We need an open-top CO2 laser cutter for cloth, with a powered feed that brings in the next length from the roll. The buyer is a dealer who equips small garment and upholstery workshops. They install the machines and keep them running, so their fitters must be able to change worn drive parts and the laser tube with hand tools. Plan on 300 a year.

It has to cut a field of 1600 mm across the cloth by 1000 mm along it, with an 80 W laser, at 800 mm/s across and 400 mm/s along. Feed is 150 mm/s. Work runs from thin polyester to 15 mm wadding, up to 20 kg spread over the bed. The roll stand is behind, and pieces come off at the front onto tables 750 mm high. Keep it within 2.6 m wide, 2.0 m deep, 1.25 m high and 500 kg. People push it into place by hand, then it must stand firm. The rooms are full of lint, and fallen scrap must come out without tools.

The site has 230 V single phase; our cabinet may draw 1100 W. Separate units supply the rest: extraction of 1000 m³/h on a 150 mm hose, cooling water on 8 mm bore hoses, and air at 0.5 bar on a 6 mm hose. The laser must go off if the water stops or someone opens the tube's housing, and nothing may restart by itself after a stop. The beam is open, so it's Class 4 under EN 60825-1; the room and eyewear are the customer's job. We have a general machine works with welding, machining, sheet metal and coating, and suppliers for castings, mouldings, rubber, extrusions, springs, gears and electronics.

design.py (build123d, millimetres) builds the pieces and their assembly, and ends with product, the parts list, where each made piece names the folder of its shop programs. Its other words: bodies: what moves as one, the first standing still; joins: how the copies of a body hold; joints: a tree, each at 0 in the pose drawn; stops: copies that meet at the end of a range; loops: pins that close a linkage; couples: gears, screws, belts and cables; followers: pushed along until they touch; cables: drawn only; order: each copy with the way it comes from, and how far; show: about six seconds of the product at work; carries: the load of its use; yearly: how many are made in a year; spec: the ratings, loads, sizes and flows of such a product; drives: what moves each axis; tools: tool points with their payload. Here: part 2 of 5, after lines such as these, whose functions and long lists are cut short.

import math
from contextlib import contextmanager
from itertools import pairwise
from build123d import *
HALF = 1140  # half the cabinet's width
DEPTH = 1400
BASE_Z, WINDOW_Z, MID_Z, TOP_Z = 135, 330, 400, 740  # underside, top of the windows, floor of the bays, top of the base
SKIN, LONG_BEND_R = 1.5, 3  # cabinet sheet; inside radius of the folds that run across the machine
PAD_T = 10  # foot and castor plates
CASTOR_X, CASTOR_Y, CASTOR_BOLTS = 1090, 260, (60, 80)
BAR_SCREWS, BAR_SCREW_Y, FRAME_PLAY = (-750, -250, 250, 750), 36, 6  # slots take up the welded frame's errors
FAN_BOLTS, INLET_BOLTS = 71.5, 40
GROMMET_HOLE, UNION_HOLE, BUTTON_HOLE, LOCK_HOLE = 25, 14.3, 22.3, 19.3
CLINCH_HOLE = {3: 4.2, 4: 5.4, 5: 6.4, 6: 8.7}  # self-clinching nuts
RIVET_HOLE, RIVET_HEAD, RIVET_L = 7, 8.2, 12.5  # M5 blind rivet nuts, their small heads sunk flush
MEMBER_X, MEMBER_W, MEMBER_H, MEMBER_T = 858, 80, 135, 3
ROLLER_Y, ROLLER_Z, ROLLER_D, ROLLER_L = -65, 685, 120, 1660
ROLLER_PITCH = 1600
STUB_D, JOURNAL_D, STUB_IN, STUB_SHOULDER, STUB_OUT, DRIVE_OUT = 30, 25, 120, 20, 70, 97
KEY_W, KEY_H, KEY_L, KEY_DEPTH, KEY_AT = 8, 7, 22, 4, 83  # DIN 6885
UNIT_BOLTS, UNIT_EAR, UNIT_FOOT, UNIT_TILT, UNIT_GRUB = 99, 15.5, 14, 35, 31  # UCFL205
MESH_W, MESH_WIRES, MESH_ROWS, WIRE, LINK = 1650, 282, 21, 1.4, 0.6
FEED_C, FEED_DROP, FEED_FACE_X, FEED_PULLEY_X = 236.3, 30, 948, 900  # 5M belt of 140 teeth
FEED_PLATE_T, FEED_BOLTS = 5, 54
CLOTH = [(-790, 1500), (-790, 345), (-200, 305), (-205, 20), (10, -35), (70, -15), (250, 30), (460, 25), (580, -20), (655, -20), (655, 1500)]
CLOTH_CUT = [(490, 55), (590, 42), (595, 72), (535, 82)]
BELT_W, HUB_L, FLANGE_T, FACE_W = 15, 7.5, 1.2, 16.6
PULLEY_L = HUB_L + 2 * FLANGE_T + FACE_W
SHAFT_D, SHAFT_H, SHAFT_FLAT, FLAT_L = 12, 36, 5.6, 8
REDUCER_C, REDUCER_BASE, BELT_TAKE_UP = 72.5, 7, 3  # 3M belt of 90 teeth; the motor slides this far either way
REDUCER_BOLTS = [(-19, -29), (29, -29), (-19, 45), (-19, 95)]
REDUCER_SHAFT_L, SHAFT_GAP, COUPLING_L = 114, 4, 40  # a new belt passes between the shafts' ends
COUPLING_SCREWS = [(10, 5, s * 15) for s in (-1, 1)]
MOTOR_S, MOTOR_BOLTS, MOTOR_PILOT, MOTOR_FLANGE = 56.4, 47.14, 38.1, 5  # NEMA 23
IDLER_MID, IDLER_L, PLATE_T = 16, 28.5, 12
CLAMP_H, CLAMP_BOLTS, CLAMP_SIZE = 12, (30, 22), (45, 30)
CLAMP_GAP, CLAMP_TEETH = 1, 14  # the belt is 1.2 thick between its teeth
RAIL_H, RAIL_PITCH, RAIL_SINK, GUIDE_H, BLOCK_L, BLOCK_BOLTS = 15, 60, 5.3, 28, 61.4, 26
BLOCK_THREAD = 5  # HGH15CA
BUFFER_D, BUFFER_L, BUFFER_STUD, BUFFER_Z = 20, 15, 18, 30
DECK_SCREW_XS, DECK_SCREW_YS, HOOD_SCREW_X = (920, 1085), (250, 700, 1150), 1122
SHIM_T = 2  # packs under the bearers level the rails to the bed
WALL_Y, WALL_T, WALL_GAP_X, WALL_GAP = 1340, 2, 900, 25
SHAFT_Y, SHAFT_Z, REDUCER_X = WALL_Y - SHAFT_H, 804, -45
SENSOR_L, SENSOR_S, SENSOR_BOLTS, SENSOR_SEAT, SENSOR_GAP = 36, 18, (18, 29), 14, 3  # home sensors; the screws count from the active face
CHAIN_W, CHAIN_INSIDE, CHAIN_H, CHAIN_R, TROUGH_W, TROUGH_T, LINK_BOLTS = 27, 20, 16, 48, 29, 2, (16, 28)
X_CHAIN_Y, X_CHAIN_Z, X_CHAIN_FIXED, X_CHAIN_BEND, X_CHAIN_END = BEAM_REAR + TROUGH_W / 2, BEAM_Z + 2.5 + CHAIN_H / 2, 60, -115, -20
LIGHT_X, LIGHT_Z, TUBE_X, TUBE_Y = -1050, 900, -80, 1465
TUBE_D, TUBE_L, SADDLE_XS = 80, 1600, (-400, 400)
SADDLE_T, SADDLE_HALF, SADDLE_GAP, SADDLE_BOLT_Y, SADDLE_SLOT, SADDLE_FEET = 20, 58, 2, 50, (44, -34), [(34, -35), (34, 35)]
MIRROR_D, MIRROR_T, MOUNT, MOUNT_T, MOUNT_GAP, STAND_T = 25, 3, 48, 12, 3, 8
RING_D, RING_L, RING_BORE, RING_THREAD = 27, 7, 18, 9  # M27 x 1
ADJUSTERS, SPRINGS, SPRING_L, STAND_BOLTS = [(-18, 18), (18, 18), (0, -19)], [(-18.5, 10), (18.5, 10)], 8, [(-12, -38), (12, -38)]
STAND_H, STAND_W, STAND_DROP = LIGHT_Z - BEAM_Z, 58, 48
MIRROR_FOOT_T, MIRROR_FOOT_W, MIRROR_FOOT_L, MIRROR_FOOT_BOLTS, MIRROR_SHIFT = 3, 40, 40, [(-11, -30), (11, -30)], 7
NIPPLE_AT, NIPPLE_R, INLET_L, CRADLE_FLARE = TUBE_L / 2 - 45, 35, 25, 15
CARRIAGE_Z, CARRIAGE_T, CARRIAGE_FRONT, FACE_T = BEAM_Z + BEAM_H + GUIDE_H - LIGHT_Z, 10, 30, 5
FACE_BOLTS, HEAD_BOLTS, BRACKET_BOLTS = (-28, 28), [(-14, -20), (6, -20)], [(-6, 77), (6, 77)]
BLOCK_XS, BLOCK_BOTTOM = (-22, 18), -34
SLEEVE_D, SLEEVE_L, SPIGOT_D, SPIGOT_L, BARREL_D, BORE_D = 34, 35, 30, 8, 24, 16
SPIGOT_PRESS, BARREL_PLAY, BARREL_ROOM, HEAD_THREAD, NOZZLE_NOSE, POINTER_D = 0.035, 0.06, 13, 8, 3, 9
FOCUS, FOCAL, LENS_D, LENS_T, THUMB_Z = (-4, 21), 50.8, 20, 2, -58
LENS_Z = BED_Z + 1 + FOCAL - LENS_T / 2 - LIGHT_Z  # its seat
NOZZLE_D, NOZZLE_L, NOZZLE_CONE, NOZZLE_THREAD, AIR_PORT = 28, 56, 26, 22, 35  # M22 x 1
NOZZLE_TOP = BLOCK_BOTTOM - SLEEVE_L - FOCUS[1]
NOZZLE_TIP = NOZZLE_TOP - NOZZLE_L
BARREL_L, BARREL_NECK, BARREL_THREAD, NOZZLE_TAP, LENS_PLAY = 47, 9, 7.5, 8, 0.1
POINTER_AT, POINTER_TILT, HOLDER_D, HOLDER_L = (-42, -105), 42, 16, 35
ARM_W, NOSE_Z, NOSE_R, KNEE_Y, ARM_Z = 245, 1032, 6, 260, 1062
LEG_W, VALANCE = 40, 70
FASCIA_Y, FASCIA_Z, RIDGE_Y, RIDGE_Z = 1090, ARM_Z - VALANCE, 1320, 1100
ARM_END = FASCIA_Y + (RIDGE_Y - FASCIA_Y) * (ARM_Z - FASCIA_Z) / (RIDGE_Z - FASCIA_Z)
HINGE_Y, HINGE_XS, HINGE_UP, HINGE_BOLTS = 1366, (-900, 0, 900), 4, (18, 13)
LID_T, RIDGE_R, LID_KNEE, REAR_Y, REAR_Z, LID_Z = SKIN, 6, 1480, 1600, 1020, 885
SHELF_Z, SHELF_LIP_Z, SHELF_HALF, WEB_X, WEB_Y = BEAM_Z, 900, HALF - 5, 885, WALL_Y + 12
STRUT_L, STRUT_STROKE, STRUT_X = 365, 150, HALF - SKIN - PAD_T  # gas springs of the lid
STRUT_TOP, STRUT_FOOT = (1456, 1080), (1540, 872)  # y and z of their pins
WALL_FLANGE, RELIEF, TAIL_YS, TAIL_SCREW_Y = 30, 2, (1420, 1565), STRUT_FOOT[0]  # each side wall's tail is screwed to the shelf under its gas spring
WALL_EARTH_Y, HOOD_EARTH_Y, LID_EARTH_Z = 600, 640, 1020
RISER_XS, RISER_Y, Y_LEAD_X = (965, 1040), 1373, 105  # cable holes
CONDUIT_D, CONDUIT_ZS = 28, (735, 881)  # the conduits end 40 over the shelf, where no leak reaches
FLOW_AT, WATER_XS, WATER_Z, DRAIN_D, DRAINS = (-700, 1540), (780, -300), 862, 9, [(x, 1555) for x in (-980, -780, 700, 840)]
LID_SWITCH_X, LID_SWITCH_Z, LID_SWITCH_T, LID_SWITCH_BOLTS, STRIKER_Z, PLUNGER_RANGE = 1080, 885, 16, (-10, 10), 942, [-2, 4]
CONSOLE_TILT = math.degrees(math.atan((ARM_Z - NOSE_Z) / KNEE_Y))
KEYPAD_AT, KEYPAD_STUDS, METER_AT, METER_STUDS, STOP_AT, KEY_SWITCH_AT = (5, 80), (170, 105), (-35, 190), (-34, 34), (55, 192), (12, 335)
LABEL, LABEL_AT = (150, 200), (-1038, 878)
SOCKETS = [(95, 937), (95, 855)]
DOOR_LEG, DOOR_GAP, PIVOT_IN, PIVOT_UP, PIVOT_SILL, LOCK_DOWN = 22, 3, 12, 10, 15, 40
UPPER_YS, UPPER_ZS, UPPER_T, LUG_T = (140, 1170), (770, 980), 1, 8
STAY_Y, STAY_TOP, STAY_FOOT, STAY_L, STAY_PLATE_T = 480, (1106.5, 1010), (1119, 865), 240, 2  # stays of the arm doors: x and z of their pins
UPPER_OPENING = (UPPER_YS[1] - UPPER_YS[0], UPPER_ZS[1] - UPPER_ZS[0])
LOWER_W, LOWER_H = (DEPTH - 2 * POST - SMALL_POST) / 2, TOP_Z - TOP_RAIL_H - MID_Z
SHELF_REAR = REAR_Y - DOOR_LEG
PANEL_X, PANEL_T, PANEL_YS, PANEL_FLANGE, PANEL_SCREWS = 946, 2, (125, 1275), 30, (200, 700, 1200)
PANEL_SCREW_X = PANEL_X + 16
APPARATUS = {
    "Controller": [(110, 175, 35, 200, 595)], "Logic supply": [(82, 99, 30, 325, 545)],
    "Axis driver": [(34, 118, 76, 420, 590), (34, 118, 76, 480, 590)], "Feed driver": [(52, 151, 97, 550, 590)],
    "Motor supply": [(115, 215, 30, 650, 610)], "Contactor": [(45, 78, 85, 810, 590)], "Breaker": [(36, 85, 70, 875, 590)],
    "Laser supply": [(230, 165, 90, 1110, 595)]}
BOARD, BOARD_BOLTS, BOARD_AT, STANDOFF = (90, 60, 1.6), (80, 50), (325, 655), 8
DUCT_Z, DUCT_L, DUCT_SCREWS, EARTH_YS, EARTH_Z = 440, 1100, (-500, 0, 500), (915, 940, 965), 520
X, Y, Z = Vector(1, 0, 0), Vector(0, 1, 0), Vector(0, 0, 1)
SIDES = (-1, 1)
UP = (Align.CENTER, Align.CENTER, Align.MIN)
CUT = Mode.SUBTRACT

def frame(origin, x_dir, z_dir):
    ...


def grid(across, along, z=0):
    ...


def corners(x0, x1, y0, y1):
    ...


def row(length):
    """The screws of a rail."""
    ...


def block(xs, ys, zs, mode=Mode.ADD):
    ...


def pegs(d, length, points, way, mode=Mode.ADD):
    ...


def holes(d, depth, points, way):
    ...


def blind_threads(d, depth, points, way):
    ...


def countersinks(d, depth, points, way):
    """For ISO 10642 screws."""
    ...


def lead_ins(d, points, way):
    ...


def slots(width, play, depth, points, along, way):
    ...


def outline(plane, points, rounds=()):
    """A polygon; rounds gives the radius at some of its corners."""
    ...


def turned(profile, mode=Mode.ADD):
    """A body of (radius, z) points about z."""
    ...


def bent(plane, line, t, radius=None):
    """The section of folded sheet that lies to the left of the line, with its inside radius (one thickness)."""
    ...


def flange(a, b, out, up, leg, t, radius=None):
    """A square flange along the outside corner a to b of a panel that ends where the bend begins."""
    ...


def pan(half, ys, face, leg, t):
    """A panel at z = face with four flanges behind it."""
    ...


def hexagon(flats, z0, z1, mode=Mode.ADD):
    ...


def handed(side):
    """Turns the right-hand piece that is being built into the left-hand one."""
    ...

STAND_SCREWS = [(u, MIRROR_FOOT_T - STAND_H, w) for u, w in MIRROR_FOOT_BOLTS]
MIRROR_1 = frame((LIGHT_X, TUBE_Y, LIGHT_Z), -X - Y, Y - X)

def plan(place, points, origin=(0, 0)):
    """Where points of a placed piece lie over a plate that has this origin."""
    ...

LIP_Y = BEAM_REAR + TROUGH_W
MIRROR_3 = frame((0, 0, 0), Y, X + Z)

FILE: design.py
def make_head_block():
    with BuildPart() as head:
        (x0, x1), drop, half = BLOCK_XS, MOUNT_GAP * math.sqrt(2), CARRIAGE_FRONT - FACE_T
        extrude(outline(Plane.XZ, [(x0, BLOCK_BOTTOM), (x1, BLOCK_BOTTOM), (x1, -x1 - drop), (x0 + 2, -x0 - 2 - drop), (x0, -x0 - 2 - drop)]), half, both=True)
        for d, depth in ((SPIGOT_D, SPIGOT_L + 0.5), (BARREL_D + 1, BARREL_ROOM), (BORE_D, 50)):
            holes(d, depth, [(0, 0, BLOCK_BOTTOM)], Z)
        lead_ins(SPIGOT_D, [(0, 0, BLOCK_BOTTOM)], Z)
        holes(BORE_D, 40, [(x0, 0, 0)], X)  # the light comes in here
        blind_threads(4, HEAD_THREAD, [(u, half, v) for u, v in HEAD_BOLTS], -Y)
        blind_threads(3, 9, [(MIRROR_3 * Pos(u, v, -MOUNT_GAP)).position for u, v in SPRINGS], -X - Z)
    return head.part


SLEEVE_BORE = [(BARREL_D / 2 + 0.5, SPIGOT_L), (BARREL_D / 2 + 0.5, -2), (BARREL_D / 2, -2.5)]  # relieved where the press fit closes it in


def make_focus_sleeve():
    with BuildPart() as sleeve:
        r, s, b = SLEEVE_D / 2, SPIGOT_D / 2 + SPIGOT_PRESS, BARREL_D / 2
        turned(SLEEVE_BORE[::-1] + [(s - 0.5, SPIGOT_L), (s, SPIGOT_L - 0.5), (s, 0), (r, 0), (r, -SLEEVE_L), (b, -SLEEVE_L)])
        holes(4, r, [(0, -r, THUMB_Z - BLOCK_BOTTOM)], Y)
    return sleeve.part


FLAT_Y = 0.6 - BARREL_D / 2
FLAT_ZS = (THUMB_Z - NOZZLE_TOP - FOCUS[1] - 2, THUMB_Z - NOZZLE_TOP - FOCUS[0] + 2)
BARREL_NOSE = [(NOZZLE_THREAD / 2 - 0.8, -BARREL_NECK), (NOZZLE_THREAD / 2 - 0.8, -BARREL_THREAD), (NOZZLE_THREAD / 2, 0.8 - BARREL_THREAD)]


def make_lens_barrel():
    with BuildPart() as barrel:
        r, t, b = (BARREL_D - BARREL_PLAY) / 2, NOZZLE_THREAD / 2, BORE_D / 2
        turned([(b, -BARREL_NECK), *BARREL_NOSE, (t, -2), (t - 0.8, -2), (t - 0.8, 0), (r, 0), (r, BARREL_L - 0.5), (r - 0.5, BARREL_L), (b, BARREL_L)])
        block((-r, r), (-r, FLAT_Y), FLAT_ZS, CUT)  # the thumb screw bears here, and keeps the barrel from dropping out
    return barrel.part


LENS_SEAT = LENS_Z - NOZZLE_TIP
NOZZLE_BORES = [(BORE_D, 28), (8, 10), (4.5, 1.8)]  # diameter, and height of its end over the tip; they clear the cone of a 12 mm beam


def make_nozzle():
    with BuildPart() as nozzle:
        r = NOZZLE_D / 2
        turned([(1, 0), (NOZZLE_NOSE, 0), (r, NOZZLE_CONE), (r, NOZZLE_L), (1, NOZZLE_L)])
        holes(NOZZLE_THREAD, NOZZLE_TAP, [(0, 0, NOZZLE_L)], -Z)
        holes(NOZZLE_THREAD - 1, NOZZLE_L - LENS_SEAT - LENS_T, [(0, 0, NOZZLE_L)], -Z)
        holes(LENS_D + LENS_PLAY, NOZZLE_L - LENS_SEAT, [(0, 0, NOZZLE_L)], -Z)  # centres the lens
        for d, end in NOZZLE_BORES:
            turned([(0, NOZZLE_L), (d / 2, NOZZLE_L), (d / 2, end), (0, end - 0.3 * d)], CUT)
        holes(5, r, [(r, 0, AIR_PORT)], -X)
    return nozzle.part


HOLDER_AXIS = CARRIAGE_FRONT - FACE_T  # from the plate to the plane of the light


def make_pointer_holder():
    with BuildPart() as holder:
        Cylinder(HOLDER_D / 2, HOLDER_L, align=UP)
        chamfer(holder.edges().sort_by(Axis.Z)[-1], 0.5)
        blind_threads(4, 9, [(0, 0, 0)], Z)
        holes(POINTER_D + 0.1, HOLDER_D, [(-HOLDER_D / 2, 0, HOLDER_AXIS)], X)
        holes(4, HOLDER_L - HOLDER_AXIS, [(0, 0, HOLDER_L)], -Z)
    return holder.part


def make_chain_bracket():
    with BuildPart() as bracket:
        rise = X_CHAIN_Z + 2 * CHAIN_R - CHAIN_H / 2 - (LIGHT_Z + CARRIAGE_Z + CARRIAGE_T)
        extrude(bent(Plane.YZ, [(68, 0), (90, 0), (90, rise - 2), (LIP_Y, rise - 2)], 2), 20, both=True)
        holes(4.5, 2, [(u, v, 0) for u, v in BRACKET_BOLTS], Z)
        holes(3.4, 2, [(X_CHAIN_END + u, X_CHAIN_Y, rise) for u in LINK_BOLTS], -Z)
    return bracket.part


def make_mirror_plate():
    with BuildPart() as plate:
        with BuildSketch(Plane.XY.offset(-1)):
            RectangleRounded(MOUNT, MOUNT, 3)
        extrude(amount=MOUNT_T)
        for d, depth in ((RING_D, RING_THREAD), (RING_D - 1, MOUNT_T - 1), (MIRROR_D - 3, MOUNT_T)):
            holes(d, depth, [(0, 0, MOUNT_T - 1)], -Z)
        holes(4, MOUNT_T, [(u, v, -1) for u, v in ADJUSTERS], Z)
        holes(3.4, MOUNT_T, [(u, v, -1) for u, v in SPRINGS], Z)
    return plate.part


def make_mirror_ring():
    with BuildPart() as ring:
        r = RING_D / 2
        turned([(RING_BORE / 2, 0), (r - 0.7, 0), (r, 0.7), (r, RING_L), (RING_BORE / 2, RING_L)])
        holes(2, 3, [(s * 11, 0, RING_L) for s in SIDES], -Z)  # for a pin spanner
    return ring.part


def make_mirror_spring():
    with BuildPart() as spring:
        Cylinder(2.6, SPRING_L, align=UP)
        holes(3.8, SPRING_L, [(0, 0, 0)], Z)
    return spring.part


def make_mirror_stand():
    with BuildPart() as stand:
        back, half = -MOUNT_GAP - STAND_T, MOUNT / 2
        points = corners(-STAND_W / 2, STAND_W / 2, -STAND_DROP, half)
        extrude(outline(Plane.XY.offset(back), points, [(p, 3) for p in points]), STAND_T, dir=Z)
        slots(16, 26, STAND_T, [(0, 0, back)], X, Z)  # the light comes and goes at 45 degrees
        holes(3, STAND_T, [(u, v, back) for u, v in SPRINGS], Z)
        holes(4, STAND_T, [(u, v, back) for u, v in STAND_BOLTS], Z)
    return stand.part


def make_mirror_foot():  # its slots set the mirror's height, and its place along the incoming light
    with BuildPart() as foot:
        t, face = MIRROR_FOOT_T, -MOUNT_GAP - STAND_T
        extrude(bent(Plane.YZ, [(-MOUNT / 2 - 4, face), (-STAND_H, face), (-STAND_H, -MIRROR_FOOT_L)], t), MIRROR_FOOT_W / 2, both=True)
        slots(4.5, MIRROR_SHIFT, t, [(u, v, face) for u, v in STAND_BOLTS], Y, -Z)
        slots(4.5, MIRROR_SHIFT, t, STAND_SCREWS, X + Z, -Y)
    return foot.part


PAD_D, PAD_SQUEEZE = TUBE_D + 4, 0.2  # the rubber round the tube; only the cap squeezes it


def cradle(r, side):
    """A seat below (-1) or above (1) the tube, whose lips flare so that it lets go."""
    sin, cos = (f(math.radians(CRADLE_FLARE)) for f in (math.sin, math.cos))
    left, right = ((s * r * cos, side * r * sin) for s in SIDES)
    with BuildSketch(Plane.YZ) as seat:
        with BuildLine():
            Polyline(left, (-r / cos, 0), (r / cos, 0), right)
            ThreePointArc(right, (0, side * r), left)
        make_face()
    extrude(seat.sketch, SADDLE_T / 2, both=True, mode=CUT)


def make_tube_saddle():
    with BuildPart() as saddle:
        block((-SADDLE_T / 2, SADDLE_T / 2), (-SADDLE_HALF, SADDLE_HALF), (-53, 0))
        cradle(PAD_D / 2, -1)
        holes(5, SADDLE_T, [(-SADDLE_T / 2, s * SADDLE_SLOT[0], SADDLE_SLOT[1]) for s in SIDES], X)
        blind_threads(5, 15, [(0, s * SADDLE_BOLT_Y, 0) for s in SIDES], -Z)
    return saddle.part


def make_saddle_cap():
    with BuildPart() as cap:
        half = [(SADDLE_HALF, SADDLE_GAP), (SADDLE_HALF, 28), (42, 28), (21, 51)]  # the gap leaves the screws to set the squeeze
        extrude(outline(Plane.YZ, half + [(-y, z) for y, z in half[::-1]], [((s * 42, 28), 6) for s in SIDES]), SADDLE_T / 2, both=True)
        cradle(PAD_D / 2 - PAD_SQUEEZE, 1)
        holes(5.5, 28, [(0, s * SADDLE_BOLT_Y, 0) for s in SIDES], Z)
    return cap.part


def make_saddle_foot():  # its slots set the tube's height and line
    with BuildPart() as foot:
        x = SADDLE_T / 2
        extrude(bent(Plane.XZ, [(x, -20), (x, -STAND_H), (x + 36, -STAND_H)], 2), SADDLE_HALF, both=True)
        holes(TUBE_D + 8, 2, [(x, 0, 0)], X)
        slots(5.5, 6, 2, [(x, s * SADDLE_SLOT[0], SADDLE_SLOT[1]) for s in SIDES], Z, X)
        slots(5.5, 10, 2, [(u, v, -STAND_H) for u, v in SADDLE_FEET], Y, Z)
    return foot.part


# ---------------------------------------------------------------- tube housing and hood
def hinge_screws(leaf):
    """x and y of the screws of the fixed (-1) or the moving (1) leaves."""
    return [(x + s * HINGE_BOLTS[0], HINGE_Y + leaf * HINGE_BOLTS[1]) for x in HINGE_XS for s in SIDES]


def make_rear_wall():
    with BuildPart() as wall:
        t, half, h = WALL_T, SHELF_HALF, RIDGE_Z - SKIN - TOP_Z
        block((-half, half), (0, t), (t + LONG_BEND_R, h - t - LONG_BEND_R))
        block((-WALL_GAP_X, WALL_GAP_X), (0, t), (0, WALL_GAP), CUT)  # belt and cloth pass under it
        flange((-half, 0, h), (half, 0, h), Z, Y, HINGE_Y - WALL_Y - 2, t, LONG_BEND_R)
        for s in SIDES:
            flange((s * WALL_GAP_X, 0, 0), (s * half, 0, 0), -Z, Y, DEPTH - WALL_Y, t, LONG_BEND_R)
        holes(44, t, [(LIGHT_X, 0, LIGHT_Z - TOP_Z)], Y)
        holes(CLINCH_HOLE[5], t, [(REDUCER_X + u, 0, SHAFT_Z - TOP_Z + v) for u, v in REDUCER_BOLTS], Y)
        holes(GROMMET_HOLE, t, [(Y_LEAD_X, 0, SHAFT_Z + REDUCER_C - TOP_Z)], Y)
        holes(CONDUIT_D + 0.2, t, [(x, RISER_Y - WALL_Y, 0) for x in RISER_XS], Z)
        holes(CLINCH_HOLE[4], t, [(x, y - WALL_Y, h) for x, y in hinge_screws(-1)], -Z)
        holes(4, t, [(HINGE_XS[0], 0, LID_EARTH_Z - TOP_Z)], Y)  # earth stud
    return wall.part


FLOW_SCREWS = [(FLOW_AT[0], FLOW_AT[1] + s * 24) for s in SIDES]
MIRROR_SCREWS = [(x, y) for x, y, _ in plan(MIRROR_1, STAND_SCREWS)]
SADDLE_SCREWS = [(TUBE_X + x + u, TUBE_Y + v) for x in SADDLE_XS for u, v in SADDLE_FEET]


def make_tube_shelf():
    with BuildPart() as shelf:
        t, front, rear = WALL_T, WALL_Y + WALL_T - TUBE_Y, SHELF_REAR - TUBE_Y
        extrude(bent(Plane.YZ, [(front + t, -24), (front + t, -t), (rear, -t), (rear, SHELF_LIP_Z - SHELF_Z)], t, LONG_BEND_R), SHELF_HALF, both=True)
        holes(DRAIN_D, t, [(x, y - TUBE_Y, 0) for x, y in DRAINS], -Z)
        slots(6.6, FRAME_PLAY, t, [(s * HOOD_SCREW_X, TAIL_SCREW_Y - TUBE_Y, 0) for s in SIDES], X, -Z)
        holes(CLINCH_HOLE[5], t, [(x, y - TUBE_Y, 0) for x, y in SADDLE_SCREWS], -Z)
        holes(CLINCH_HOLE[4], t, [(x, y - TUBE_Y, 0) for x, y in FLOW_SCREWS + MIRROR_SCREWS], -Z)
        holes(CONDUIT_D + 0.2, t, [(x, RISER_Y - TUBE_Y, 0) for x in RISER_XS], -Z)
        holes(UNION_HOLE, t, [(x, rear, WATER_Z - SHELF_Z) for x in WATER_XS], -Y)
        holes(4, t, [(LID_SWITCH_X + u, rear, LID_SWITCH_Z - SHELF_Z) for u in LID_SWITCH_BOLTS], -Y)
    return shelf.part


def make_conduit():  # earthed, from the electrical bay into the tube housing
    with BuildPart() as conduit:
        with BuildSketch():
            Circle(CONDUIT_D / 2)
            Circle(CONDUIT_D / 2 - SKIN, mode=CUT)
        extrude(amount=CONDUIT_ZS[1] - CONDUIT_ZS[0])
    return conduit.part


def make_shelf_web():
    with BuildPart() as web:
        h, length = SHELF_Z - WALL_T - TOP_Z, SHELF_REAR - WEB_Y - 10
        extrude(outline(Plane.YZ, [(0, 0), (length - 60, 0), (length, h - 30), (length, h), (0, h)]), MEMBER_T / 2, both=True)
    return web.part


ARM_LINE = [(0, 0), (0, NOSE_Z - TOP_Z), (KNEE_Y, ARM_Z - TOP_Z), (ARM_END, ARM_Z - TOP_Z)]
CONSOLE = Pos(0, 0, NOSE_Z - TOP_Z) * Rot(CONSOLE_TILT, 0, 0)


def arm_top(console):
    with BuildPart() as top:
        extrude(bent(Plane.YZ, ARM_LINE[::-1], SKIN, NOSE_R - SKIN), ARM_W / 2 - SKIN, both=True)
        if console:
            with BuildSketch(Plane(CONSOLE)):
                with Locations(KEYPAD_AT):
                    Rectangle(157, 93)
                    with GridLocations(*KEYPAD_STUDS, 2, 2):
                        Circle(1.7)
                with Locations(METER_AT):
                    Rectangle(57, 29)
                    with Locations(*[(u, 0) for u in METER_STUDS]):
                        Circle(1.7)
                with Locations(STOP_AT):
                    Circle(BUTTON_HOLE / 2)
            extrude(amount=-SKIN, mode=CUT)
            holes(BUTTON_HOLE, SKIN, [(*KEY_SWITCH_AT, ARM_Z - TOP_Z)], -Z)
    return top.part


def make_left_arm_top():
    return arm_top(False)


def make_right_arm_top():
    return arm_top(True)


def make_valance():
    with BuildPart() as valance:
        under, corner = FASCIA_Z - TOP_Z, (LEG_W, NOSE_Z - TOP_Z - VALANCE + 2)
        points = ARM_LINE + [(ARM_END, under), (KNEE_Y, under), corner, (LEG_W, 0)]
        extrude(outline(Plane.YZ, points, [(ARM_LINE[1], NOSE_R), (corner, 20)]), SKIN / 2, both=True)
    return valance.part


def side_wall(side):
    with BuildPart() as wall:
        rear = [(RIDGE_Y, RIDGE_Z), (LID_KNEE, RIDGE_Z), (REAR_Y, REAR_Z), (REAR_Y, SHELF_Z - WALL_T), (DEPTH, SHELF_Z - WALL_T)]
        points = [(0, 2 * SKIN)] + ARM_LINE[1:] + [(y, z - TOP_Z) for y, z in rear] + [(DEPTH, 2 * SKIN)]
        extrude(outline(Plane.YZ, points, [(ARM_LINE[1], NOSE_R)]), SKIN, dir=-X)
        flange((0, 2 * SKIN, 0), (0, WALL_Y - 4, 0), -Z, -X, WALL_FLANGE, SKIN)
        shelf = SHELF_Z - TOP_Z  # the tail's flange lies on it, between two reliefs
        block((-SKIN, 0), TAIL_YS, (shelf - WALL_T, shelf + 2 * SKIN), CUT)
        slots(RELIEF, 4 * SKIN, SKIN, [(0, y + e * RELIEF / 2, shelf) for e, y in zip(SIDES, TAIL_YS)], Z, -X)
        flange(*[(0, y, shelf) for y in TAIL_YS], -Z, -X, WALL_FLANGE, SKIN)
        holes(CLINCH_HOLE[5], SKIN, [(HOOD_SCREW_X - HALF, TAIL_SCREW_Y, shelf)], Z)
        block((-SKIN, 0), UPPER_YS, [z - TOP_Z for z in UPPER_ZS], CUT)
        slots(6.6, FRAME_PLAY, SKIN, [(HOOD_SCREW_X - HALF, y, 0) for y in DECK_SCREW_YS], X, Z)
        holes(4, SKIN, [(HOOD_SCREW_X - HALF, WALL_EARTH_Y, 0)], Z)  # earth stud
        if side > 0:
            holes(BUTTON_HOLE, SKIN, [(0, y, z - TOP_Z) for y, z in SOCKETS], -X)
            holes(4, SKIN, [(HOOD_SCREW_X - HALF, HOOD_EARTH_Y, 0)], Z)
        handed(side)
    return wall.part


def make_left_side_wall():
    return side_wall(-1)


def make_right_side_wall():
    return side_wall(1)


def make_fascia():
    with BuildPart() as fascia:
        run, rise = RIDGE_Y - FASCIA_Y, RIDGE_Z - FASCIA_Z
        extrude(bent(Plane.YZ, [(HINGE_Y - RIDGE_Y - 1.5, 0), (0, 0), (-run, -rise), (-run, -rise - 15)], SKIN, RIDGE_R), HALF - SKIN, both=True)
        with BuildSketch(Plane((0, ARM_END - RIDGE_Y, ARM_Z - RIDGE_Z), X, (0, -rise, run))):  # the arms run into the slope
            with Locations((-HALF, 0), (HALF, 0)):
                Rectangle(2 * ARM_W, run, align=(Align.CENTER, Align.MAX))
        extrude(amount=30, both=True, mode=CUT)
        holes(4.5, SKIN, [(x, y - RIDGE_Y, 0) for x, y in hinge_screws(-1)], -Z)
    return fascia.part


def make_tube_lid():
    with BuildPart() as lid:
        line = [(SHELF_REAR, LID_Z), (REAR_Y, LID_Z), (REAR_Y, REAR_Z), (LID_KNEE, RIDGE_Z), (HINGE_Y + 1.5, RIDGE_Z)]
        extrude(bent(Plane.YZ, [(y - HINGE_Y, z - RIDGE_Z) for y, z in line], LID_T, RIDGE_R), HALF - DOOR_GAP, both=True)
        holes(4.5, LID_T, [(x, y - HINGE_Y, 0) for x, y in hinge_screws(1)], -Z)
        holes(4, LID_T, [(HINGE_XS[0], HINGE_BOLTS[1], 0)], -Z)  # earth stud, under a hinge
        holes(LOCK_HOLE, LID_T, [(0, REAR_Y - HINGE_Y, LID_Z + LOCK_DOWN - RIDGE_Z)], -Y)
    return lid.part


def lock_height(opening):
    return opening - PIVOT_SILL - DOOR_GAP - LOCK_DOWN


def door(along, across, t):
    """For an opening of these sizes; it swings outward about x."""
    with BuildPart() as leaf:
        pan(along / 2 - DOOR_GAP, (-PIVOT_UP, across - PIVOT_SILL - DOOR_GAP), PIVOT_IN, DOOR_LEG, t)
        holes(6.25, along, [(-along / 2, 0, 0)], X)
        holes(LOCK_HOLE, t, [(0, lock_height(across), PIVOT_IN)], -Z)
        holes(4, t, [(0, -PIVOT_UP, 0)], Y)  # earth stud
    return leaf.part


def make_upper_door():
    return door(*UPPER_OPENING, UPPER_T)


def make_lower_door():
    return door(LOWER_H, LOWER_W, SKIN)


def make_pivot_lug():
    with BuildPart() as lug:
        block((-10, PIVOT_IN - SKIN), (-14, 14), (-LUG_T / 2, LUG_T / 2))
        holes(5, LUG_T, [(0, 0, -LUG_T / 2)], Z)
    return lug.part


def make_stay_bracket():
    with BuildPart() as bracket:
        wall = HALF - SKIN - STAY_TOP[0]
        points = [(-9, -9), (wall, -22), (wall, 22), (-9, 9)]
        extrude(outline(Plane.XZ, points, [(p, 6) for p in points[::3]]), STAY_PLATE_T / 2, both=True)
        holes(5.2, STAY_PLATE_T, [(0, -STAY_PLATE_T / 2, 0)], Y)
    return bracket.part


def make_door_rib():  # spreads the stay's pull over an arm door
    with BuildPart() as rib:
        face, back = HALF - UPPER_T - STAY_FOOT[0], HALF - DOOR_LEG - STAY_FOOT[0]
        low, high = UPPER_ZS[0] + PIVOT_SILL - PIVOT_UP + UPPER_T - STAY_FOOT[1], UPPER_ZS[1] - DOOR_GAP - UPPER_T - STAY_FOOT[1]
        points = [(face, low), (face, high), (back, high), (back, 16), (-8, 6), (-8, -6), (back, -16), (back, low)]
        extrude(outline(Plane.XZ, points, [(p, 3) for p in points[:2] + points[4:6]]), STAY_PLATE_T / 2, both=True)
        holes(5.2, STAY_PLATE_T, [(0, -STAY_PLATE_T / 2, 0)], Y)
    return rib.part


def make_lid_striker():  # presses the lid switch
    with BuildPart() as striker:
        extrude(bent(Plane.YZ, [(-42, 0), (0, 0), (0, 30)], 2), 20, both=True)
    return striker.part


def make_strut_pad():
    with BuildPart() as pad:
        points = corners(-30, 30, -27, 8)
        extrude(outline(Plane.YZ, points, [(p, 5) for p in points]), PAD_T / 2, both=True)
        holes(5, PAD_T, [(-PAD_T / 2, 0, 0)], X)
    return pad.part


def make_lid_rib():  # spreads a gas spring's push or a hinge's pull over the lid's top and slope
    with BuildPart() as rib:
        slope, top = math.atan2(RIDGE_Z - REAR_Z, REAR_Y - LID_KNEE), RIDGE_Z - LID_T - STRUT_TOP[1]
        knee = Vector(LID_KNEE - LID_T * math.tan(slope / 2) - STRUT_TOP[0], top)
        along = Vector(math.cos(slope), -math.sin(slope))
        tail = knee + along * 70
        points = [(-65, top), knee, tail, tail + along.cross(Z) * 12, (14, 0), (6, -8), (-7, -8), (-11, 6), (-65, 8)]
        extrude(outline(Plane.YZ, points, [(knee, RIDGE_R)]), LUG_T / 2, both=True)
        holes(5, LUG_T, [(-LUG_T / 2, 0, 0)], X)
    return rib.part


def make_lock_keeper():
    with BuildPart() as keeper:
        extrude(bent(Plane.XZ, [(DOOR_LEG + 2 - SKIN, 0), (0, 0), (0, -22)], 2), 20, both=True)
    return keeper.part


# ---------------------------------------------------------------- electrical panel
APPARATUS_SCREWS = [(y, z + s * (h / 2 + 6)) for units in APPARATUS.values() for _, h, _, y, z in units for s in SIDES]
DUCT_AT = [(DEPTH / 2 + u, DUCT_Z + 12) for u in DUCT_SCREWS]


def make_electrical_panel():
    with BuildPart() as panel:
        low, high, t = MID_Z + SKIN - TOP_Z, 0, PANEL_T
        extrude(bent(Plane.XZ, [(PANEL_FLANGE - t, high), (-t, high), (-t, low), (PANEL_FLANGE - t, low)], t), (PANEL_YS[1] - PANEL_YS[0]) / 2, both=True)
        for d, points in ((CLINCH_HOLE[4], APPARATUS_SCREWS + DUCT_AT), (4, [(y, EARTH_Z) for y in EARTH_YS])):
            holes(d, t, [(0, y - DEPTH / 2, z - TOP_Z) for y, z in points], -X)
        holes(CLINCH_HOLE[3], t, [(0, BOARD_AT[0] + u - DEPTH / 2, BOARD_AT[1] + v - TOP_Z) for u, v, _ in grid(*BOARD_BOLTS)], -X)
        for z, way in ((low, Z), (high, -Z)):
            holes(CLINCH_HOLE[4], t, [(PANEL_SCREW_X - PANEL_X, y - DEPTH / 2, z) for y in PANEL_SCREWS], way)
    return panel.part


def make_interlock_board():
    with BuildPart() as board:
        Box(*BOARD, align=UP)
        holes(3.2, BOARD[2], grid(*BOARD_BOLTS), Z)
    return board.part


# ---------------------------------------------------------------- bought pieces
def make_screw(name):
    """A standard screw by its name, such as Cap screw M4x14."""
    kind, thread = name.split(" M")
    d, length = map(int, thread.split("x"))
    with BuildPart() as screw:
        pegs(d, length, [(0, 0, 0)], -Z)
        if kind == "Cap screw":
            Cylinder({3: 5.5, 4: 7, 5: 8.5, 6: 10, 8: 13}[d] / 2, d, align=UP)
            hexagon(0.8 * d, 0.45 * d, d, CUT)
        elif kind == "Button screw":
            turned([(0, 0), (0.95 * d, 0), (0.95 * d, 0.1 * d), (0.75 * d, 0.35 * d), (0.42 * d, 0.55 * d), (0, 0.55 * d)])
            hexagon(0.62 * d, 0.2 * d, d, CUT)
        elif kind == "Hexagon bolt":
            hexagon(*{6: (10, 0, 4), 8: (13, 0, 5.3), 14: (21, 0, 8.8)}[d])
        else:
            if kind == "Countersunk screw":
                turned([(0, 0), (1.12 * d, 0), (d / 2, -0.62 * d), (0, -0.62 * d)])
            hexagon(0.5 * d, -0.4 * d, 0, CUT)
    return screw.part


def make_nut(d, flats, h):
    with BuildPart() as nut:
        hexagon(flats, 0, h)
        holes(d, h, [(0, 0, 0)], Z)
    return nut.part

def make_ring(bore, outside, width):
    with BuildPart() as ring:
        Cylinder(outside / 2, width, align=UP)
        holes(bore, width, [(0, 0, 0)], Z)
    return ring.part


def make_round(profile):
    with BuildPart() as piece:
        turned(profile)
    return piece.part


def make_disc(d, length):
    with BuildPart() as disc:
        Cylinder(d / 2, length, align=UP)
    return disc.part


def make_clinch_nut(d, outside, h):
    return make_round([(d / 2, -0.9), (CLINCH_HOLE[d] / 2, -0.9), (CLINCH_HOLE[d] / 2, 0), (outside / 2, 0), (outside / 2, h), (d / 2, h)])


def make_rivet_nut():
    """Without the collar that setting folds behind the wall."""
    r, head = RIVET_HOLE / 2, RIVET_HEAD / 2
    return make_round([(2.8, 0), (head, 0), (r, r - head), (r, -RIVET_L), (2.5, -RIVET_L), (2.5, -7), (2.8, -7)])


def make_tapping_screw():
    return make_round([(0, -9.5), (0.4, -9.5), (2.1, -6.1), (2.1, 0), (4, 0), (4, 2), (2.6, 3.5), (0, 3.5)])


def make_earth_lug():
    with BuildPart() as lug:
        Cylinder(4, 1, align=UP)
        block((0, 9), (-2, 2), (0, 1))
        pegs(4, 8, [(7, 0, 2.1)], X)
        holes(4.3, 1, [(0, 0, 0)], Z)
    return lug.part


def make_grommet():
    return make_round([(9.5, -3), (13, -3), (13.5, -1.5), (12.5, -1.5), (12.5, 1.5), (15, 1.5), (15, 3), (9.5, 3)])


def make_conduit_bush():
    r = CONDUIT_D / 2
    return make_round([(9.5, -10), (r - SKIN, -10), (r - SKIN, 0), (r + 1, 0), (r + 1, 2), (9.5, 2)])


def make_circlip(bore, outside, t, gap):
    """Without its lugs."""
    with BuildPart() as ring:
        Cylinder(outside / 2, t, align=UP)
        holes(bore, t, [(0, 0, 0)], Z)
        block((0, outside), (-gap / 2, gap / 2), (0, t), CUT)
    return ring.part


def make_shim():
    with BuildPart() as shim:
        Box(35, 30, SHIM_T, align=UP)
        slots(9, 30, SHIM_T, [(-15, 0, 0)], X, Z)
    return shim.part


def make_foot():
    with BuildPart() as foot:
        turned([(0, 0), (45, 0), (45, 7), (18, 19), (7, 23), (7, 26), (8, 26), (8, 150), (0, 150)])
        hexagon(24, 26, 35)
    return foot.part


CASTOR_AXLE = (0, 32, -68)


def make_castor_fork():
    with BuildPart() as fork:
        block((-42.5, 42.5), (-50, 50), (-3, 0))
        pegs(64, 12, [(0, 0, -3)], -Z)
        for x in (-21, 18):
            extrude(outline(Plane.YZ.offset(x), [(-24, -14), (24, -14), (44, -66), (40, -79), (24, -79)]), 3, dir=X)
        pegs(10, 48, [Vector(CASTOR_AXLE) - X * 24], X)
        holes(9, 3, grid(*CASTOR_BOLTS), -Z)
    return fork.part


def make_castor_wheel():
    return make_round([(5.05, -17.8), (14, -17.8), (14, -12), (38, -12), (38, -16), (46, -16), (50, -11), (50, 11), (46, 16), (38, 16), (38, 12), (14, 12), (14, 17.8), (5.05, 17.8)])


GRUBS = [X, X.rotate(Axis.Z, 120)]


def insert_profile(play):
    r = 17 + play
    return [(r, 1.7), (r, 12 - play), (r + 3, 12 - play), (r + 3, 20 + play), (r, 20 + play), (r, 35.8)]


def make_unit_housing():
    with BuildPart() as housing:
        with BuildSketch():
            Circle(34)
            with GridLocations(UNIT_BOLTS, 1, 2, 1):
                Circle(UNIT_EAR)
            make_hull()
        extrude(amount=UNIT_FOOT)
        turned([(0, UNIT_FOOT), (32, UNIT_FOOT), (30, 27), (0, 27)])
        turned([(0, 0), (17.05, 0)] + insert_profile(0.05)[1:] + [(0, 35.8)], CUT)
        holes(16, UNIT_FOOT, [(s * UNIT_BOLTS / 2, 0, 0) for s in SIDES], Z)
    return housing.part


def make_unit_insert():
    with BuildPart() as insert:
        turned([(JOURNAL_D / 2, 1.7)] + insert_profile(0) + [(JOURNAL_D / 2, 35.8)])
        for way in GRUBS:
            holes(6, 20, [(0, 0, UNIT_GRUB)], way)
    return insert.part


def on_loop(s, h, r1, r2, c):
    """The point s along a belt's pitch line, from the top of the wheel at the origin, and h outside it."""
    a = math.asin((r1 - r2) / c)
    run, wrap = c * math.cos(a), r2 * (math.pi - 2 * a)
    if s < run:
        return (r1 + h) * math.sin(a) + s * math.cos(a), (r1 + h) * math.cos(a) - s * math.sin(a)
    if s < run + wrap:
        turn = math.pi / 2 - a - (s - run) / r2
        return c + (r2 + h) * math.cos(turn), (r2 + h) * math.sin(turn)
    if (s := s - run - wrap) < run:
        return c + (r2 + h) * math.sin(a) - s * math.cos(a), -(r2 + h) * math.cos(a) - s * math.sin(a)
    turn = a - math.pi / 2 - (s - run) / r1
    return (r1 + h) * math.cos(turn), (r1 + h) * math.sin(turn)


def make_belt(pitch, first, second, c):
    """A toothed belt round pulleys of these numbers of teeth, c apart along x."""
    r1, r2 = (n * pitch / (2 * math.pi) for n in (first, second))
    a = math.asin((r1 - r2) / c)
    length = 2 * c * math.cos(a) + r1 * (math.pi + 2 * a) + r2 * (math.pi - 2 * a)
    teeth, back = round(length / pitch), 0.27 * pitch
    tooth = [(-0.3, -0.13), (0, -0.5), (0.3, -0.13)]
    plain = range(1, int(c / pitch) - 1) if first == second else ()
    inside = [(*on_loop((k + 0.5 + u) * length / teeth, h * pitch, r1, r2, c), 0) for k in range(teeth) if k not in plain for u, h in tooth]
    (x1, y1), (x2, y2) = (on_loop(s, back, r1, r2, c) for s in (0, c * math.cos(a)))
    with BuildPart() as belt:
        with BuildLine() as rim:
            Line((x1, y1), (x2, y2))
            ThreePointArc((x2, y2), (c + r2 + back, 0), (x2, -y2))
            Line((x2, -y2), (x1, -y1))
            ThreePointArc((x1, -y1), (-r1 - back, 0), (x1, y1))
        face = Face(rim.wire(), [Wire.make_polygon(inside)])
        extrude(face.moved(Pos(0, 0, -BELT_W / 2)), BELT_W, dir=Z, clean=False)
    return belt.part


def toothed_wheel(pitch, teeth, start):
    tip = teeth * pitch / (2 * math.pi) - 0.13 * pitch
    with BuildSketch(Plane.XY.offset(start + FLANGE_T)) as rim:
        Circle(tip)
        with PolarLocations(tip - 0.1 * pitch, teeth):
            Circle(0.33 * pitch, mode=CUT)
    extrude(rim.sketch, FACE_W)
    pegs(round(2 * tip + 4), FLANGE_T, [(0, 0, start), (0, 0, start + FLANGE_T + FACE_W)], Z)


def make_pulley(pitch, teeth, bore, key=0):
    with BuildPart() as pulley:
        Cylinder(bore / 2 + 5, HUB_L, align=UP)
        toothed_wheel(pitch, teeth, HUB_L)
        holes(bore, PULLEY_L, [(0, 0, 0)], Z)
        holes(4, bore / 2 + 5, [(0, 0, HUB_L / 2)], X)
        if key:
            block((-key / 2, key / 2), (0, bore / 2 + 0.42 * key), (0, PULLEY_L), CUT)
    return pulley.part


def make_idler_wheel():
    with BuildPart() as wheel:
        toothed_wheel(3, 30, IDLER_MID - FACE_W / 2 - FLANGE_T)
        holes(10.1, IDLER_L, [(0, 0, 0)], Z)
    return wheel.part


def make_idler_hub():
    low, high = (IDLER_MID + s * (FACE_W / 2 + FLANGE_T + 0.4) for s in SIDES)
    return make_round([(3.1, 0), (7, 0), (7, low), (5, low), (5, high), (7, high), (7, IDLER_L), (3.1, IDLER_L)])


def make_clamp_plate():
    with BuildPart() as plate:
        length, width = CLAMP_SIZE
        block((-length / 2, length / 2), (-width / 2, width / 2), (-7, 0))
        block((-length / 2, length / 2), (-BELT_W / 2 - 0.3, BELT_W / 2 + 0.3), (-CLAMP_GAP, 0), CUT)
        teeth = [(3 * (k - (CLAMP_TEETH - 1) / 2), -BELT_W / 2 - 0.3, -CLAMP_GAP - 0.25) for k in range(CLAMP_TEETH)]
        holes(1.8, BELT_W + 0.6, teeth, Y)  # seven teeth of each end of the belt
        holes(3, 7, grid(*CLAMP_BOLTS), -Z)
    return plate.part


def make_coupling():
    with BuildPart() as coupling:
        Cylinder(16, COUPLING_L)
        for z in (-9, -6, 5, 8):  # flexures
            turned([(12, z), (16, z), (16, z + 1), (12, z + 1)], CUT)
        Cylinder(SHAFT_D / 2, COUPLING_L, mode=CUT)
        for s in SIDES:  # clamping hubs, so that the gantry can be set square
            block((0, 16), (-0.5, 0.5), (s * 9, s * COUPLING_L / 2), CUT)
        holes(7.5, 12, COUPLING_SCREWS, Y)
        holes(4.3, 5, COUPLING_SCREWS, -Y)
        holes(4, 20, COUPLING_SCREWS, -Y)
    return coupling.part


def make_motor(length):
    """NEMA 23; the shaft points to +z."""
    with BuildPart() as motor:
        block((-MOTOR_S / 2, MOTOR_S / 2), (-MOTOR_S / 2, MOTOR_S / 2), (-length, 0))
        chamfer(motor.edges().filter_by(Axis.Z), 2)
        for u, v, _ in grid(2, 2):
            block((u * 18.8, u * 30), (v * 18.8, v * 30), (-length, -MOTOR_FLANGE), CUT)
        pegs(MOTOR_PILOT, 1.6, [(0, 0, 0)], Z)
        pegs(10, 4, [(0, 0, -length)], -Z)  # lead outlet
        holes(5.1, MOTOR_FLANGE, grid(MOTOR_BOLTS, MOTOR_BOLTS), -Z)
        holes(8.1, length - 6, [(0, 0, 1.6)], -Z)
        holes(26.4, length - 23.6, [(0, 0, -9.8)], -Z)
    return motor.part


def make_rotor(length):
    with BuildPart() as rotor:
        pegs(8, length + 13, [(0, 0, 21)], -Z)
        pegs(26, length - 24, [(0, 0, -10)], -Z)
        block((3.5, 4), (-4, 4), (3, 21), CUT)
    return rotor.part


def make_feed_motor():
    """NEMA 34 on a planetary gearbox; the shaft points to +z."""
    with BuildPart() as motor:
        block((-43, 43), (-43, 43), (-150, -58))
        chamfer(motor.edges().filter_by(Axis.Z), 7)
        pegs(84, 58, [(0, 0, 0)], -Z)
        block((-36, 36), (-36, 36), (-14, 0))
        pegs(50, 3, [(0, 0, 0)], Z)
        pegs(12, 5, [(0, -43, -135)], -Y)  # lead outlet
        holes(6, 12, grid(FEED_BOLTS, FEED_BOLTS), -Z)
        holes(16.1, 20, [(0, 0, 3)], -Z)
        holes(50.4, 20.4, [(0, 0, -14.8)], -Z)
    return motor.part


def make_feed_output():
    with BuildPart() as output:
        out = FEED_FACE_X - FEED_PULLEY_X
        pegs(16, out + 15, [(0, 0, out)], -Z)
        pegs(50, 20, [(0, 0, -15)], -Z)  # planet carrier
        block((-2.5, 2.5), (0, 10), (out - 24, out - 2))  # key
    return output.part


def make_key():
    with BuildPart() as key:
        with BuildSketch():
            SlotOverall(KEY_L, KEY_W)
        extrude(amount=KEY_H)
    return key.part


def rail_section(play):
    w, n, h = 7.5 + play, 5.5 + play, RAIL_H
    half = [(w, -play), (w, 0.45 * h), (n, 0.58 * h), (n, 0.68 * h), (w, 0.8 * h), (w, h + play)]
    return outline(Plane.YZ, half + [(-y, z) for y, z in half[::-1]])


def make_rail(length):
    with BuildPart() as rail:
        extrude(rail_section(0), length / 2, both=True)
        with Locations(*[(x, 0, RAIL_H) for x in row(length)]):
            CounterBoreHole(2.25, 3.75, RAIL_SINK, RAIL_H)
    return rail.part


def make_rail_block():
    with BuildPart() as carriage:
        block((-19.7, 19.7), (-17, 17), (4.3, GUIDE_H))
        block((-BLOCK_L / 2, BLOCK_L / 2), (-16.5, 16.5), (4.3, GUIDE_H - 1))  # end caps with wipers
        extrude(rail_section(0.08), BLOCK_L / 2, both=True, mode=CUT)
        holes(4, BLOCK_THREAD, grid(BLOCK_BOLTS, BLOCK_BOLTS, GUIDE_H), -Z)
    return carriage.part


def make_buffer():
    r = BUFFER_D / 2
    return make_round([(0, -BUFFER_STUD), (3, -BUFFER_STUD), (3, 0), (r, 0), (r, BUFFER_L - 1), (r - 1, BUFFER_L), (0, BUFFER_L)])


def make_home_sensor():
    """The active face is the end at the origin, and the lead leaves at the other."""
    with BuildPart() as sensor:
        block((0, SENSOR_L), (-SENSOR_S / 2, SENSOR_S / 2), (0, SENSOR_S))
        chamfer(sensor.edges().filter_by(Axis.X), 1.5)
        holes(SENSOR_S - 4, 0.2, [(0, 0, SENSOR_S / 2)], X)
        with Locations(*[(u, 0, SENSOR_S) for u in SENSOR_BOLTS]):
            CounterBoreHole(1.7, 3.2, SENSOR_S - SENSOR_SEAT, SENSOR_S)
    return sensor.part


def make_chain_bend():
    """The links of a cable chain's loop, and three that lie in the trough; the rest of its runs is among the cables."""
    with BuildPart() as links:
        half, r, pitch = CHAIN_W / 2, CHAIN_H / 2, 2 * CHAIN_R * math.sin(math.pi / 12)
        pins = [Vector(0, 0, CHAIN_R).rotate(Axis.Y, -30 * k) for k in range(7)] + [Vector(pitch * k, 0, -CHAIN_R) for k in (1, 2, 3)]
        for s in SIDES:
            pegs(CHAIN_H, half - CHAIN_INSIDE / 2, [pin + Y * (s * half) for pin in pins], Y * -s)
        for a, b in pairwise(pins):
            with Locations(frame((a + b) / 2, b - a, Y)):
                for s in SIDES:
                    block((-9, 9), (0.5 - r, r - 0.5), (s * (CHAIN_INSIDE / 2 + 0.2), s * (half - 0.6)))
                    block((-3, 3), (s * (r - 2), s * (r - 0.7)), (1 - half, half - 1))
    return links.part


def make_chain_end():
    with BuildPart() as link:
        half, r = CHAIN_W / 2, CHAIN_H / 2
        block((0, 36), (-half, half), (-r, r))
        pegs(CHAIN_H, CHAIN_W, [(0, -half, 0)], Y)
        block((-r, 36), (-CHAIN_INSIDE / 2, CHAIN_INSIDE / 2), (2 - r, r), CUT)
        holes(3.4, 2, [(u, 0, -r) for u in LINK_BOLTS], Z)
    return link.part


def make_mesh():
    """Cross wires on rows of links, round both rollers; square wire."""
    r = ROLLER_D / 2
    pitch = (2 * ROLLER_PITCH + 2 * math.pi * r) / MESH_WIRES
    with BuildPart() as rows:
        with BuildSketch(*[Plane.XY.offset((MESH_W - 2) * (k / (MESH_ROWS - 1) - 0.5)) for k in range(MESH_ROWS)]):
            with Locations((ROLLER_PITCH / 2, 0)):
                SlotCenterToCenter(ROLLER_PITCH, 2 * (r + LINK) + 0.04)
                SlotCenterToCenter(ROLLER_PITCH, 2 * r, mode=CUT)
        extrude(amount=1, both=True)
    with BuildPart() as wire:
        Box(WIRE, WIRE, MESH_W)
    places = [[Vector(on_loop(k * pitch, h, r, r, ROLLER_PITCH)) for h in (0, LINK + WIRE / 2)] for k in range(MESH_WIRES)]
    return Compound(rows.solids() + [frame(p, p - foot, Z) * wire.solid() for foot, p in places])


def make_cloth():
    with BuildPart() as cloth:
        extrude(outline(Plane.XY, CLOTH), 1, dir=Z)
        extrude(outline(Plane.XY, CLOTH_CUT, [(p, 8) for p in CLOTH_CUT]), 1, dir=Z, mode=CUT)
    return cloth.part


def make_laser_tube():
    """Discharge bore, water jacket and gas reservoir, along z."""
    with BuildPart() as tube:
        end, r = TUBE_L / 2 - 20, TUBE_D / 2
        for radius, length, mode in ((r, end - 60, Mode.ADD), (r - 2, end - 62, CUT)):
            turned([(0, -length), (radius - 14, -length), (radius, 20 - length), (radius, length - 20), (radius - 14, length), (0, length)], mode)
        for d, length, mode in ((28, end, Mode.ADD), (25, end - 2, CUT), (12, end, Mode.ADD), (9, end, CUT)):
            Cylinder(d / 2, 2 * length, mode=mode)
        for d, root, mode in ((9, 13, Mode.ADD), (6, 11, CUT)):  # water comes in from below, and leaves at the top with the air
            pegs(d, NIPPLE_R - root, [(0, root, -NIPPLE_AT)], Y, mode)
            with BuildLine() as elbow:
                FilletPolyline((0, -root, NIPPLE_AT), (0, WATER_Z - LIGHT_Z, NIPPLE_AT), (0, WATER_Z - LIGHT_Z, NIPPLE_AT + INLET_L), radius=8)
            with BuildSketch(Plane((0, -root, NIPPLE_AT), X, -Y)) as pipe:
                Circle(d / 2)
            sweep(pipe.sketch, elbow.line, mode=mode)
        pegs(3, 14, [(0, r - 1, s * (end - 100)) for s in SIDES], Y)  # electrodes
    return tube.part


def make_tube_end():
    return make_round([(0, 0), (17, 0), (17, 16), (13, 20), (8, 20), (8, 6), (0, 6)])


def make_lens():
    with BuildPart() as lens:
        with BuildSketch(Plane.XZ):
            with BuildLine():
                Polyline((0, LENS_T + 0.6), (0, 0), (LENS_D / 2, 0), (LENS_D / 2, LENS_T - 0.1))
                TangentArc((0, LENS_T + 0.6), (LENS_D / 2, LENS_T - 0.1), tangent=(1, 0))
            make_face()
        revolve(axis=Axis.Z)
    return lens.part


def make_o_ring():
    with BuildPart() as ring:
        Torus(9.25, 0.75)
    return ring.part


def make_thumb_screw(length):
    return make_round([(0, -length), (1.6, -length), (2, 0.4 - length), (2, 0), (5, 0), (5, 7.5), (4.5, 8), (0, 8)])


def make_air_elbow():
    with BuildPart() as elbow:
        turned([(0, -4), (2.5, -4), (2.5, 0), (4.5, 0), (4.5, 5), (5.5, 5), (5.5, 16), (0, 16)])
        pegs(11.5, 19, [(0, 0, 10)], X)
        holes(2.5, 15, [(0, 0, -4)], Z)
        holes(6, 19, [(0, 0, 10)], X)
    return elbow.part


def make_union():
    with BuildPart() as union:
        turned([(3, -28), (4.5, -28), (4.5, -11), (7, -11), (7, 2), (4.5, 2), (4.5, 22), (3, 22)])
        hexagon(19, 0, 5)
        holes(6, 6, [(0, 0, 0)], Z)
    return union.part


def make_air_union():
    with BuildPart() as union:
        turned([(0, -28), (5.5, -28), (5.5, -22), (7, -22), (7, 5), (5.5, 5), (5.5, 10), (0, 10)])
        hexagon(17, 0, 5)
        holes(6, 38, [(0, 0, -28)], Z)
    return union.part


def make_anode_cap():
    return make_round([(1.5, 0), (6, 0), (6, 26), (2.6, 26), (2.6, 12), (1.5, 12)])


def make_flow_switch():
    with BuildPart() as switch:
        block((-12, 12), (-30, 30), (0, 3))
        pegs(34, 48, [(0, 0, 0)], Z)
        pegs(9, 80, [(-40, 0, WATER_Z - SHELF_Z)], X)
        holes(6, 80, [(-40, 0, WATER_Z - SHELF_Z)], X)
        holes(4.5, 3, [(0, y - FLOW_AT[1], 0) for _, y in FLOW_SCREWS], Z)
    return switch.part


def make_lid_switch():
    """The plunger points to +y."""
    with BuildPart() as case:
        axis = Z * (LID_SWITCH_T / 2)
        block((-15, 15), (-30, 24), (0, LID_SWITCH_T))
        pegs(14, 12, [axis + Y * 24], Y)
        holes(8.1, 22, [axis + Y * 14], Y)
        holes(10.2, 2 + PLUNGER_RANGE[1] - PLUNGER_RANGE[0], [axis + Y * (16 + PLUNGER_RANGE[0])], Y)
        holes(4.3, LID_SWITCH_T, [(u, 0, 0) for u in LID_SWITCH_BOLTS], Z)
    return case.part


def make_switch_plunger():
    with BuildPart() as plunger:
        axis, roller = Z * (LID_SWITCH_T / 2), STRIKER_Z - LID_SWITCH_Z - 6
        pegs(10, 2, [axis + Y * 16], Y)
        pegs(8, roller - 14, [axis + Y * 16], Y)
        pegs(12, 4, [axis + Y * roller - X * 2], X)
    return plunger.part


def make_hinge_leaf(leaf):
    """The fixed (-1) or the moving (1) leaf."""
    with BuildPart() as hinge:
        block((-30, 30), (leaf * 4.3, leaf * 22), (-HINGE_UP, -1))
        for x0, x1 in [(-14.8, 14.8)] if leaf > 0 else [(-30, -15), (15, 30)]:
            pegs(2 * HINGE_UP, x1 - x0, [(x0, 0, 0)], X)
            block((x0, x1), (0, leaf * 5), (-HINGE_UP, -1))
        pegs(4 + 0.1 * (leaf > 0), 60, [(-30, 0, 0)], X, CUT if leaf > 0 else Mode.ADD)
        countersinks(4, 3, [(s * HINGE_BOLTS[0], leaf * HINGE_BOLTS[1], -1) for s in SIDES], -Z)
    return hinge.part


def make_shoulder_screw(length):
    with BuildPart() as screw:
        turned([(0, -LUG_T), (2.5, -LUG_T), (2.5, 0), (3, 0), (3, length), (5, length), (5, length + 4.5), (0, length + 4.5)])
        hexagon(3, length + 1.5, length + 4.5, CUT)
    return screw.part


def strut_eye(x, way):
    pegs(12, 6, [(x, 0, -3)], Z)
    block((x, x + way * 13), (-4.8, 4.8), (-3, 3))
    pegs(10.8, 3, [(x + way * 13, 0, 0)], X * way)
    holes(6.1, 6, [(x, 0, -3)], Z)


def make_strut_tube():
    with BuildPart() as tube:
        strut_eye(0, 1)
        pegs(15, 180, [(16, 0, 0)], X)
        holes(12.1, STRUT_STROKE + 6, [(184 - STRUT_STROKE, 0, 0)], X)
        holes(6.1, 6, [(190, 0, 0)], X)
    return tube.part


def make_strut_rod():
    with BuildPart() as rod:
        strut_eye(STRUT_L, -1)
        pegs(6, STRUT_L - 200, [(184, 0, 0)], X)
        pegs(12, 6, [(184, 0, 0)], X)  # piston
    return rod.part


def make_stay_slider():
    with BuildPart() as slider:
        pegs(12, 6, [(0, 0, -3)], Z)
        block((0, STAY_L / 2 + 12), (-4, 4), (-1.5, 1.5))
        block((STAY_L / 2 + 2, STAY_L / 2 + 12), (-5.5, 5.5), (-1.5, 1.5))  # friction shoe
        holes(6.1, 6, [(0, 0, -3)], Z)
    return slider.part


def make_stay_sleeve():
    with BuildPart() as sleeve:
        pegs(14, 6, [(STAY_L, 0, -3)], Z)
        block((STAY_L / 2 - 12, STAY_L), (-7, 7), (-3, 3))
        block((STAY_L / 2 - 12, STAY_L - 8), (-4.05, 4.05), (-1.55, 1.55), CUT)
        block((STAY_L / 2 + 2, STAY_L - 8), (-5.55, 5.55), (-1.55, 1.55), CUT)
        holes(6.1, 6, [(STAY_L, 0, -3)], Z)
    return sleeve.part


TONGUE_Z = -DOOR_LEG - 2.5  # behind a keeper of 2, with room for the coats


def make_lock_body():
    return make_round([(6.05, TONGUE_Z + 0.1), (9.5, TONGUE_Z + 0.1), (9.5, 0), (12, 0), (11, 3), (7.6, 3), (7.6, 0), (6.05, 0)])


def make_lock_plug():
    with BuildPart() as plug:
        turned([(0, TONGUE_Z), (6, TONGUE_Z), (6, 0.05), (7.5, 0.05), (7.5, 3), (0, 3)])
        block((-3.5, 3.5), (-3.5, 3.5), (TONGUE_Z - 3, TONGUE_Z))
        block((-1, 1), (-4, 4), (-6, 3), CUT)
        holes(4, 9, [(0, 0, TONGUE_Z - 3)], Z)
    return plug.part


def make_lock_tongue():
    with BuildPart() as tongue:
        with BuildSketch(Plane.XY.offset(TONGUE_Z)):
            with Locations((0, 14)):
                SlotOverall(44, 16, rotation=90)
            Rectangle(7, 7, mode=CUT)
        extrude(amount=-3)
        for s in SIDES:  # ramps draw the door in
            extrude(outline(Plane.XZ.offset(-10), [(s * 2, TONGUE_Z), (s * 8, TONGUE_Z), (s * 8, TONGUE_Z - 2)]), 26, dir=Y, mode=CUT)
    return tongue.part


def make_warning_label():
    with BuildPart() as film:
        with BuildSketch():
            RectangleRounded(*LABEL, 4)
        extrude(amount=0.3)
    return film.part


def make_keypad():
    with BuildPart() as pad:
        with BuildSketch():
            RectangleRounded(182, 117, 5)
        extrude(amount=5)
        block((-78, 78), (-46, 46), (-26, 0))
        pegs(3, 8, grid(*KEYPAD_STUDS), -Z)
        block((-62, 34), (-8, 46), (4, 5), CUT)  # display
        keys = [(-70 + 19 * i, -24 - 19 * j, 5) for i in range(6) for j in range(2)] + [(50 + 22 * i, 38 - 20 * j, 5) for i in range(2) for j in range(2)]
        pegs(13, 0.8, keys + [(61 + 17 * u, -28 + 17 * v, 5) for u, v in ((1, 0), (-1, 0), (0, 1), (0, -1), (0, 0))], Z)
    return pad.part


def make_display():
    with BuildPart() as glass:
        block((-62, 34), (-8, 46), (4, 4.8))
    return glass.part


def make_meter():
    with BuildPart() as meter:
        Box(78, 42, 5, align=UP)
        block((-28, 28), (-14, 14), (-28, 0))
        block((-30, 30), (-12, 12), (3, 5), CUT)
        pegs(3, 8, [(u, 0, 0) for u in METER_STUDS], -Z)
    return meter.part


def make_panel_switch():
    """The body of a 22 mm switch, with its contacts behind."""
    with BuildPart() as body:
        turned([(0, -14), (11, -14), (11, 0), (14.75, 0), (14.75, 11), (7.05, 11), (7.05, -8), (0, -8)])
        block((-7.5, 7.5), (-7.5, 7.5), (-47, -14))
    return body.part


def make_stop_head():
    return make_round([(0, -3), (7, -3), (7, 16), (12, 16), (12, 21), (20, 23), (20, 29), (15, 33), (0, 35)])


def make_switch_key():
    with BuildPart() as key:
        turned([(0, -7.9), (7, -7.9), (7, 11.1), (10, 11.1), (10, 15), (0, 15)])
        extrude(outline(Plane.YZ, [(-4, 15), (4, 15), (12, 24), (12, 38), (6, 45), (-6, 45), (-12, 38), (-12, 24)]), 2, both=True)
    return key.part


def make_data_socket():
    with BuildPart() as socket:
        turned([(0, -22), (11, -22), (11, 0), (14, 0), (13, 3), (0, 3)])
        block((-6.5, 6.5), (-3, 3), (-8, 3), CUT)
    return socket.part


def make_mains_inlet():
    with BuildPart() as inlet:
        Box(50, 58, 3, align=UP)
        block((-13.5, 13.5), (-23.5, 23.5), (-26, 0))
        block((-12, 12), (-21, -4), (-13, 3), CUT)  # IEC 60320 C14
        block((-11, 11), (-1.5, 6), (3, 4))  # fuse drawer
        block((-10, 10), (9, 21), (3, 6))  # rocker
        holes(4.5, 3, [(s * INLET_BOLTS / 2, 0, 0) for s in SIDES], Z)
    return inlet.part


def make_fan():
    with BuildPart() as fan:
        Box(80, 80, 25, align=UP)
        holes(76, 25, [(0, 0, 0)], Z)
        holes(4.5, 25, grid(FAN_BOLTS, FAN_BOLTS), Z)
        pegs(32, 22, [(0, 0, 2)], Z)
        block((-39, 39), (-2, 2), (22, 25))
        for k in range(7):
            with Locations(Pos(0, 0, 12) * Rot(0, 0, k * 360 / 7) * Rot(40, 0, 0)):
                block((13, 36), (-9, 9), (-0.6, 0.6))
    return fan.part
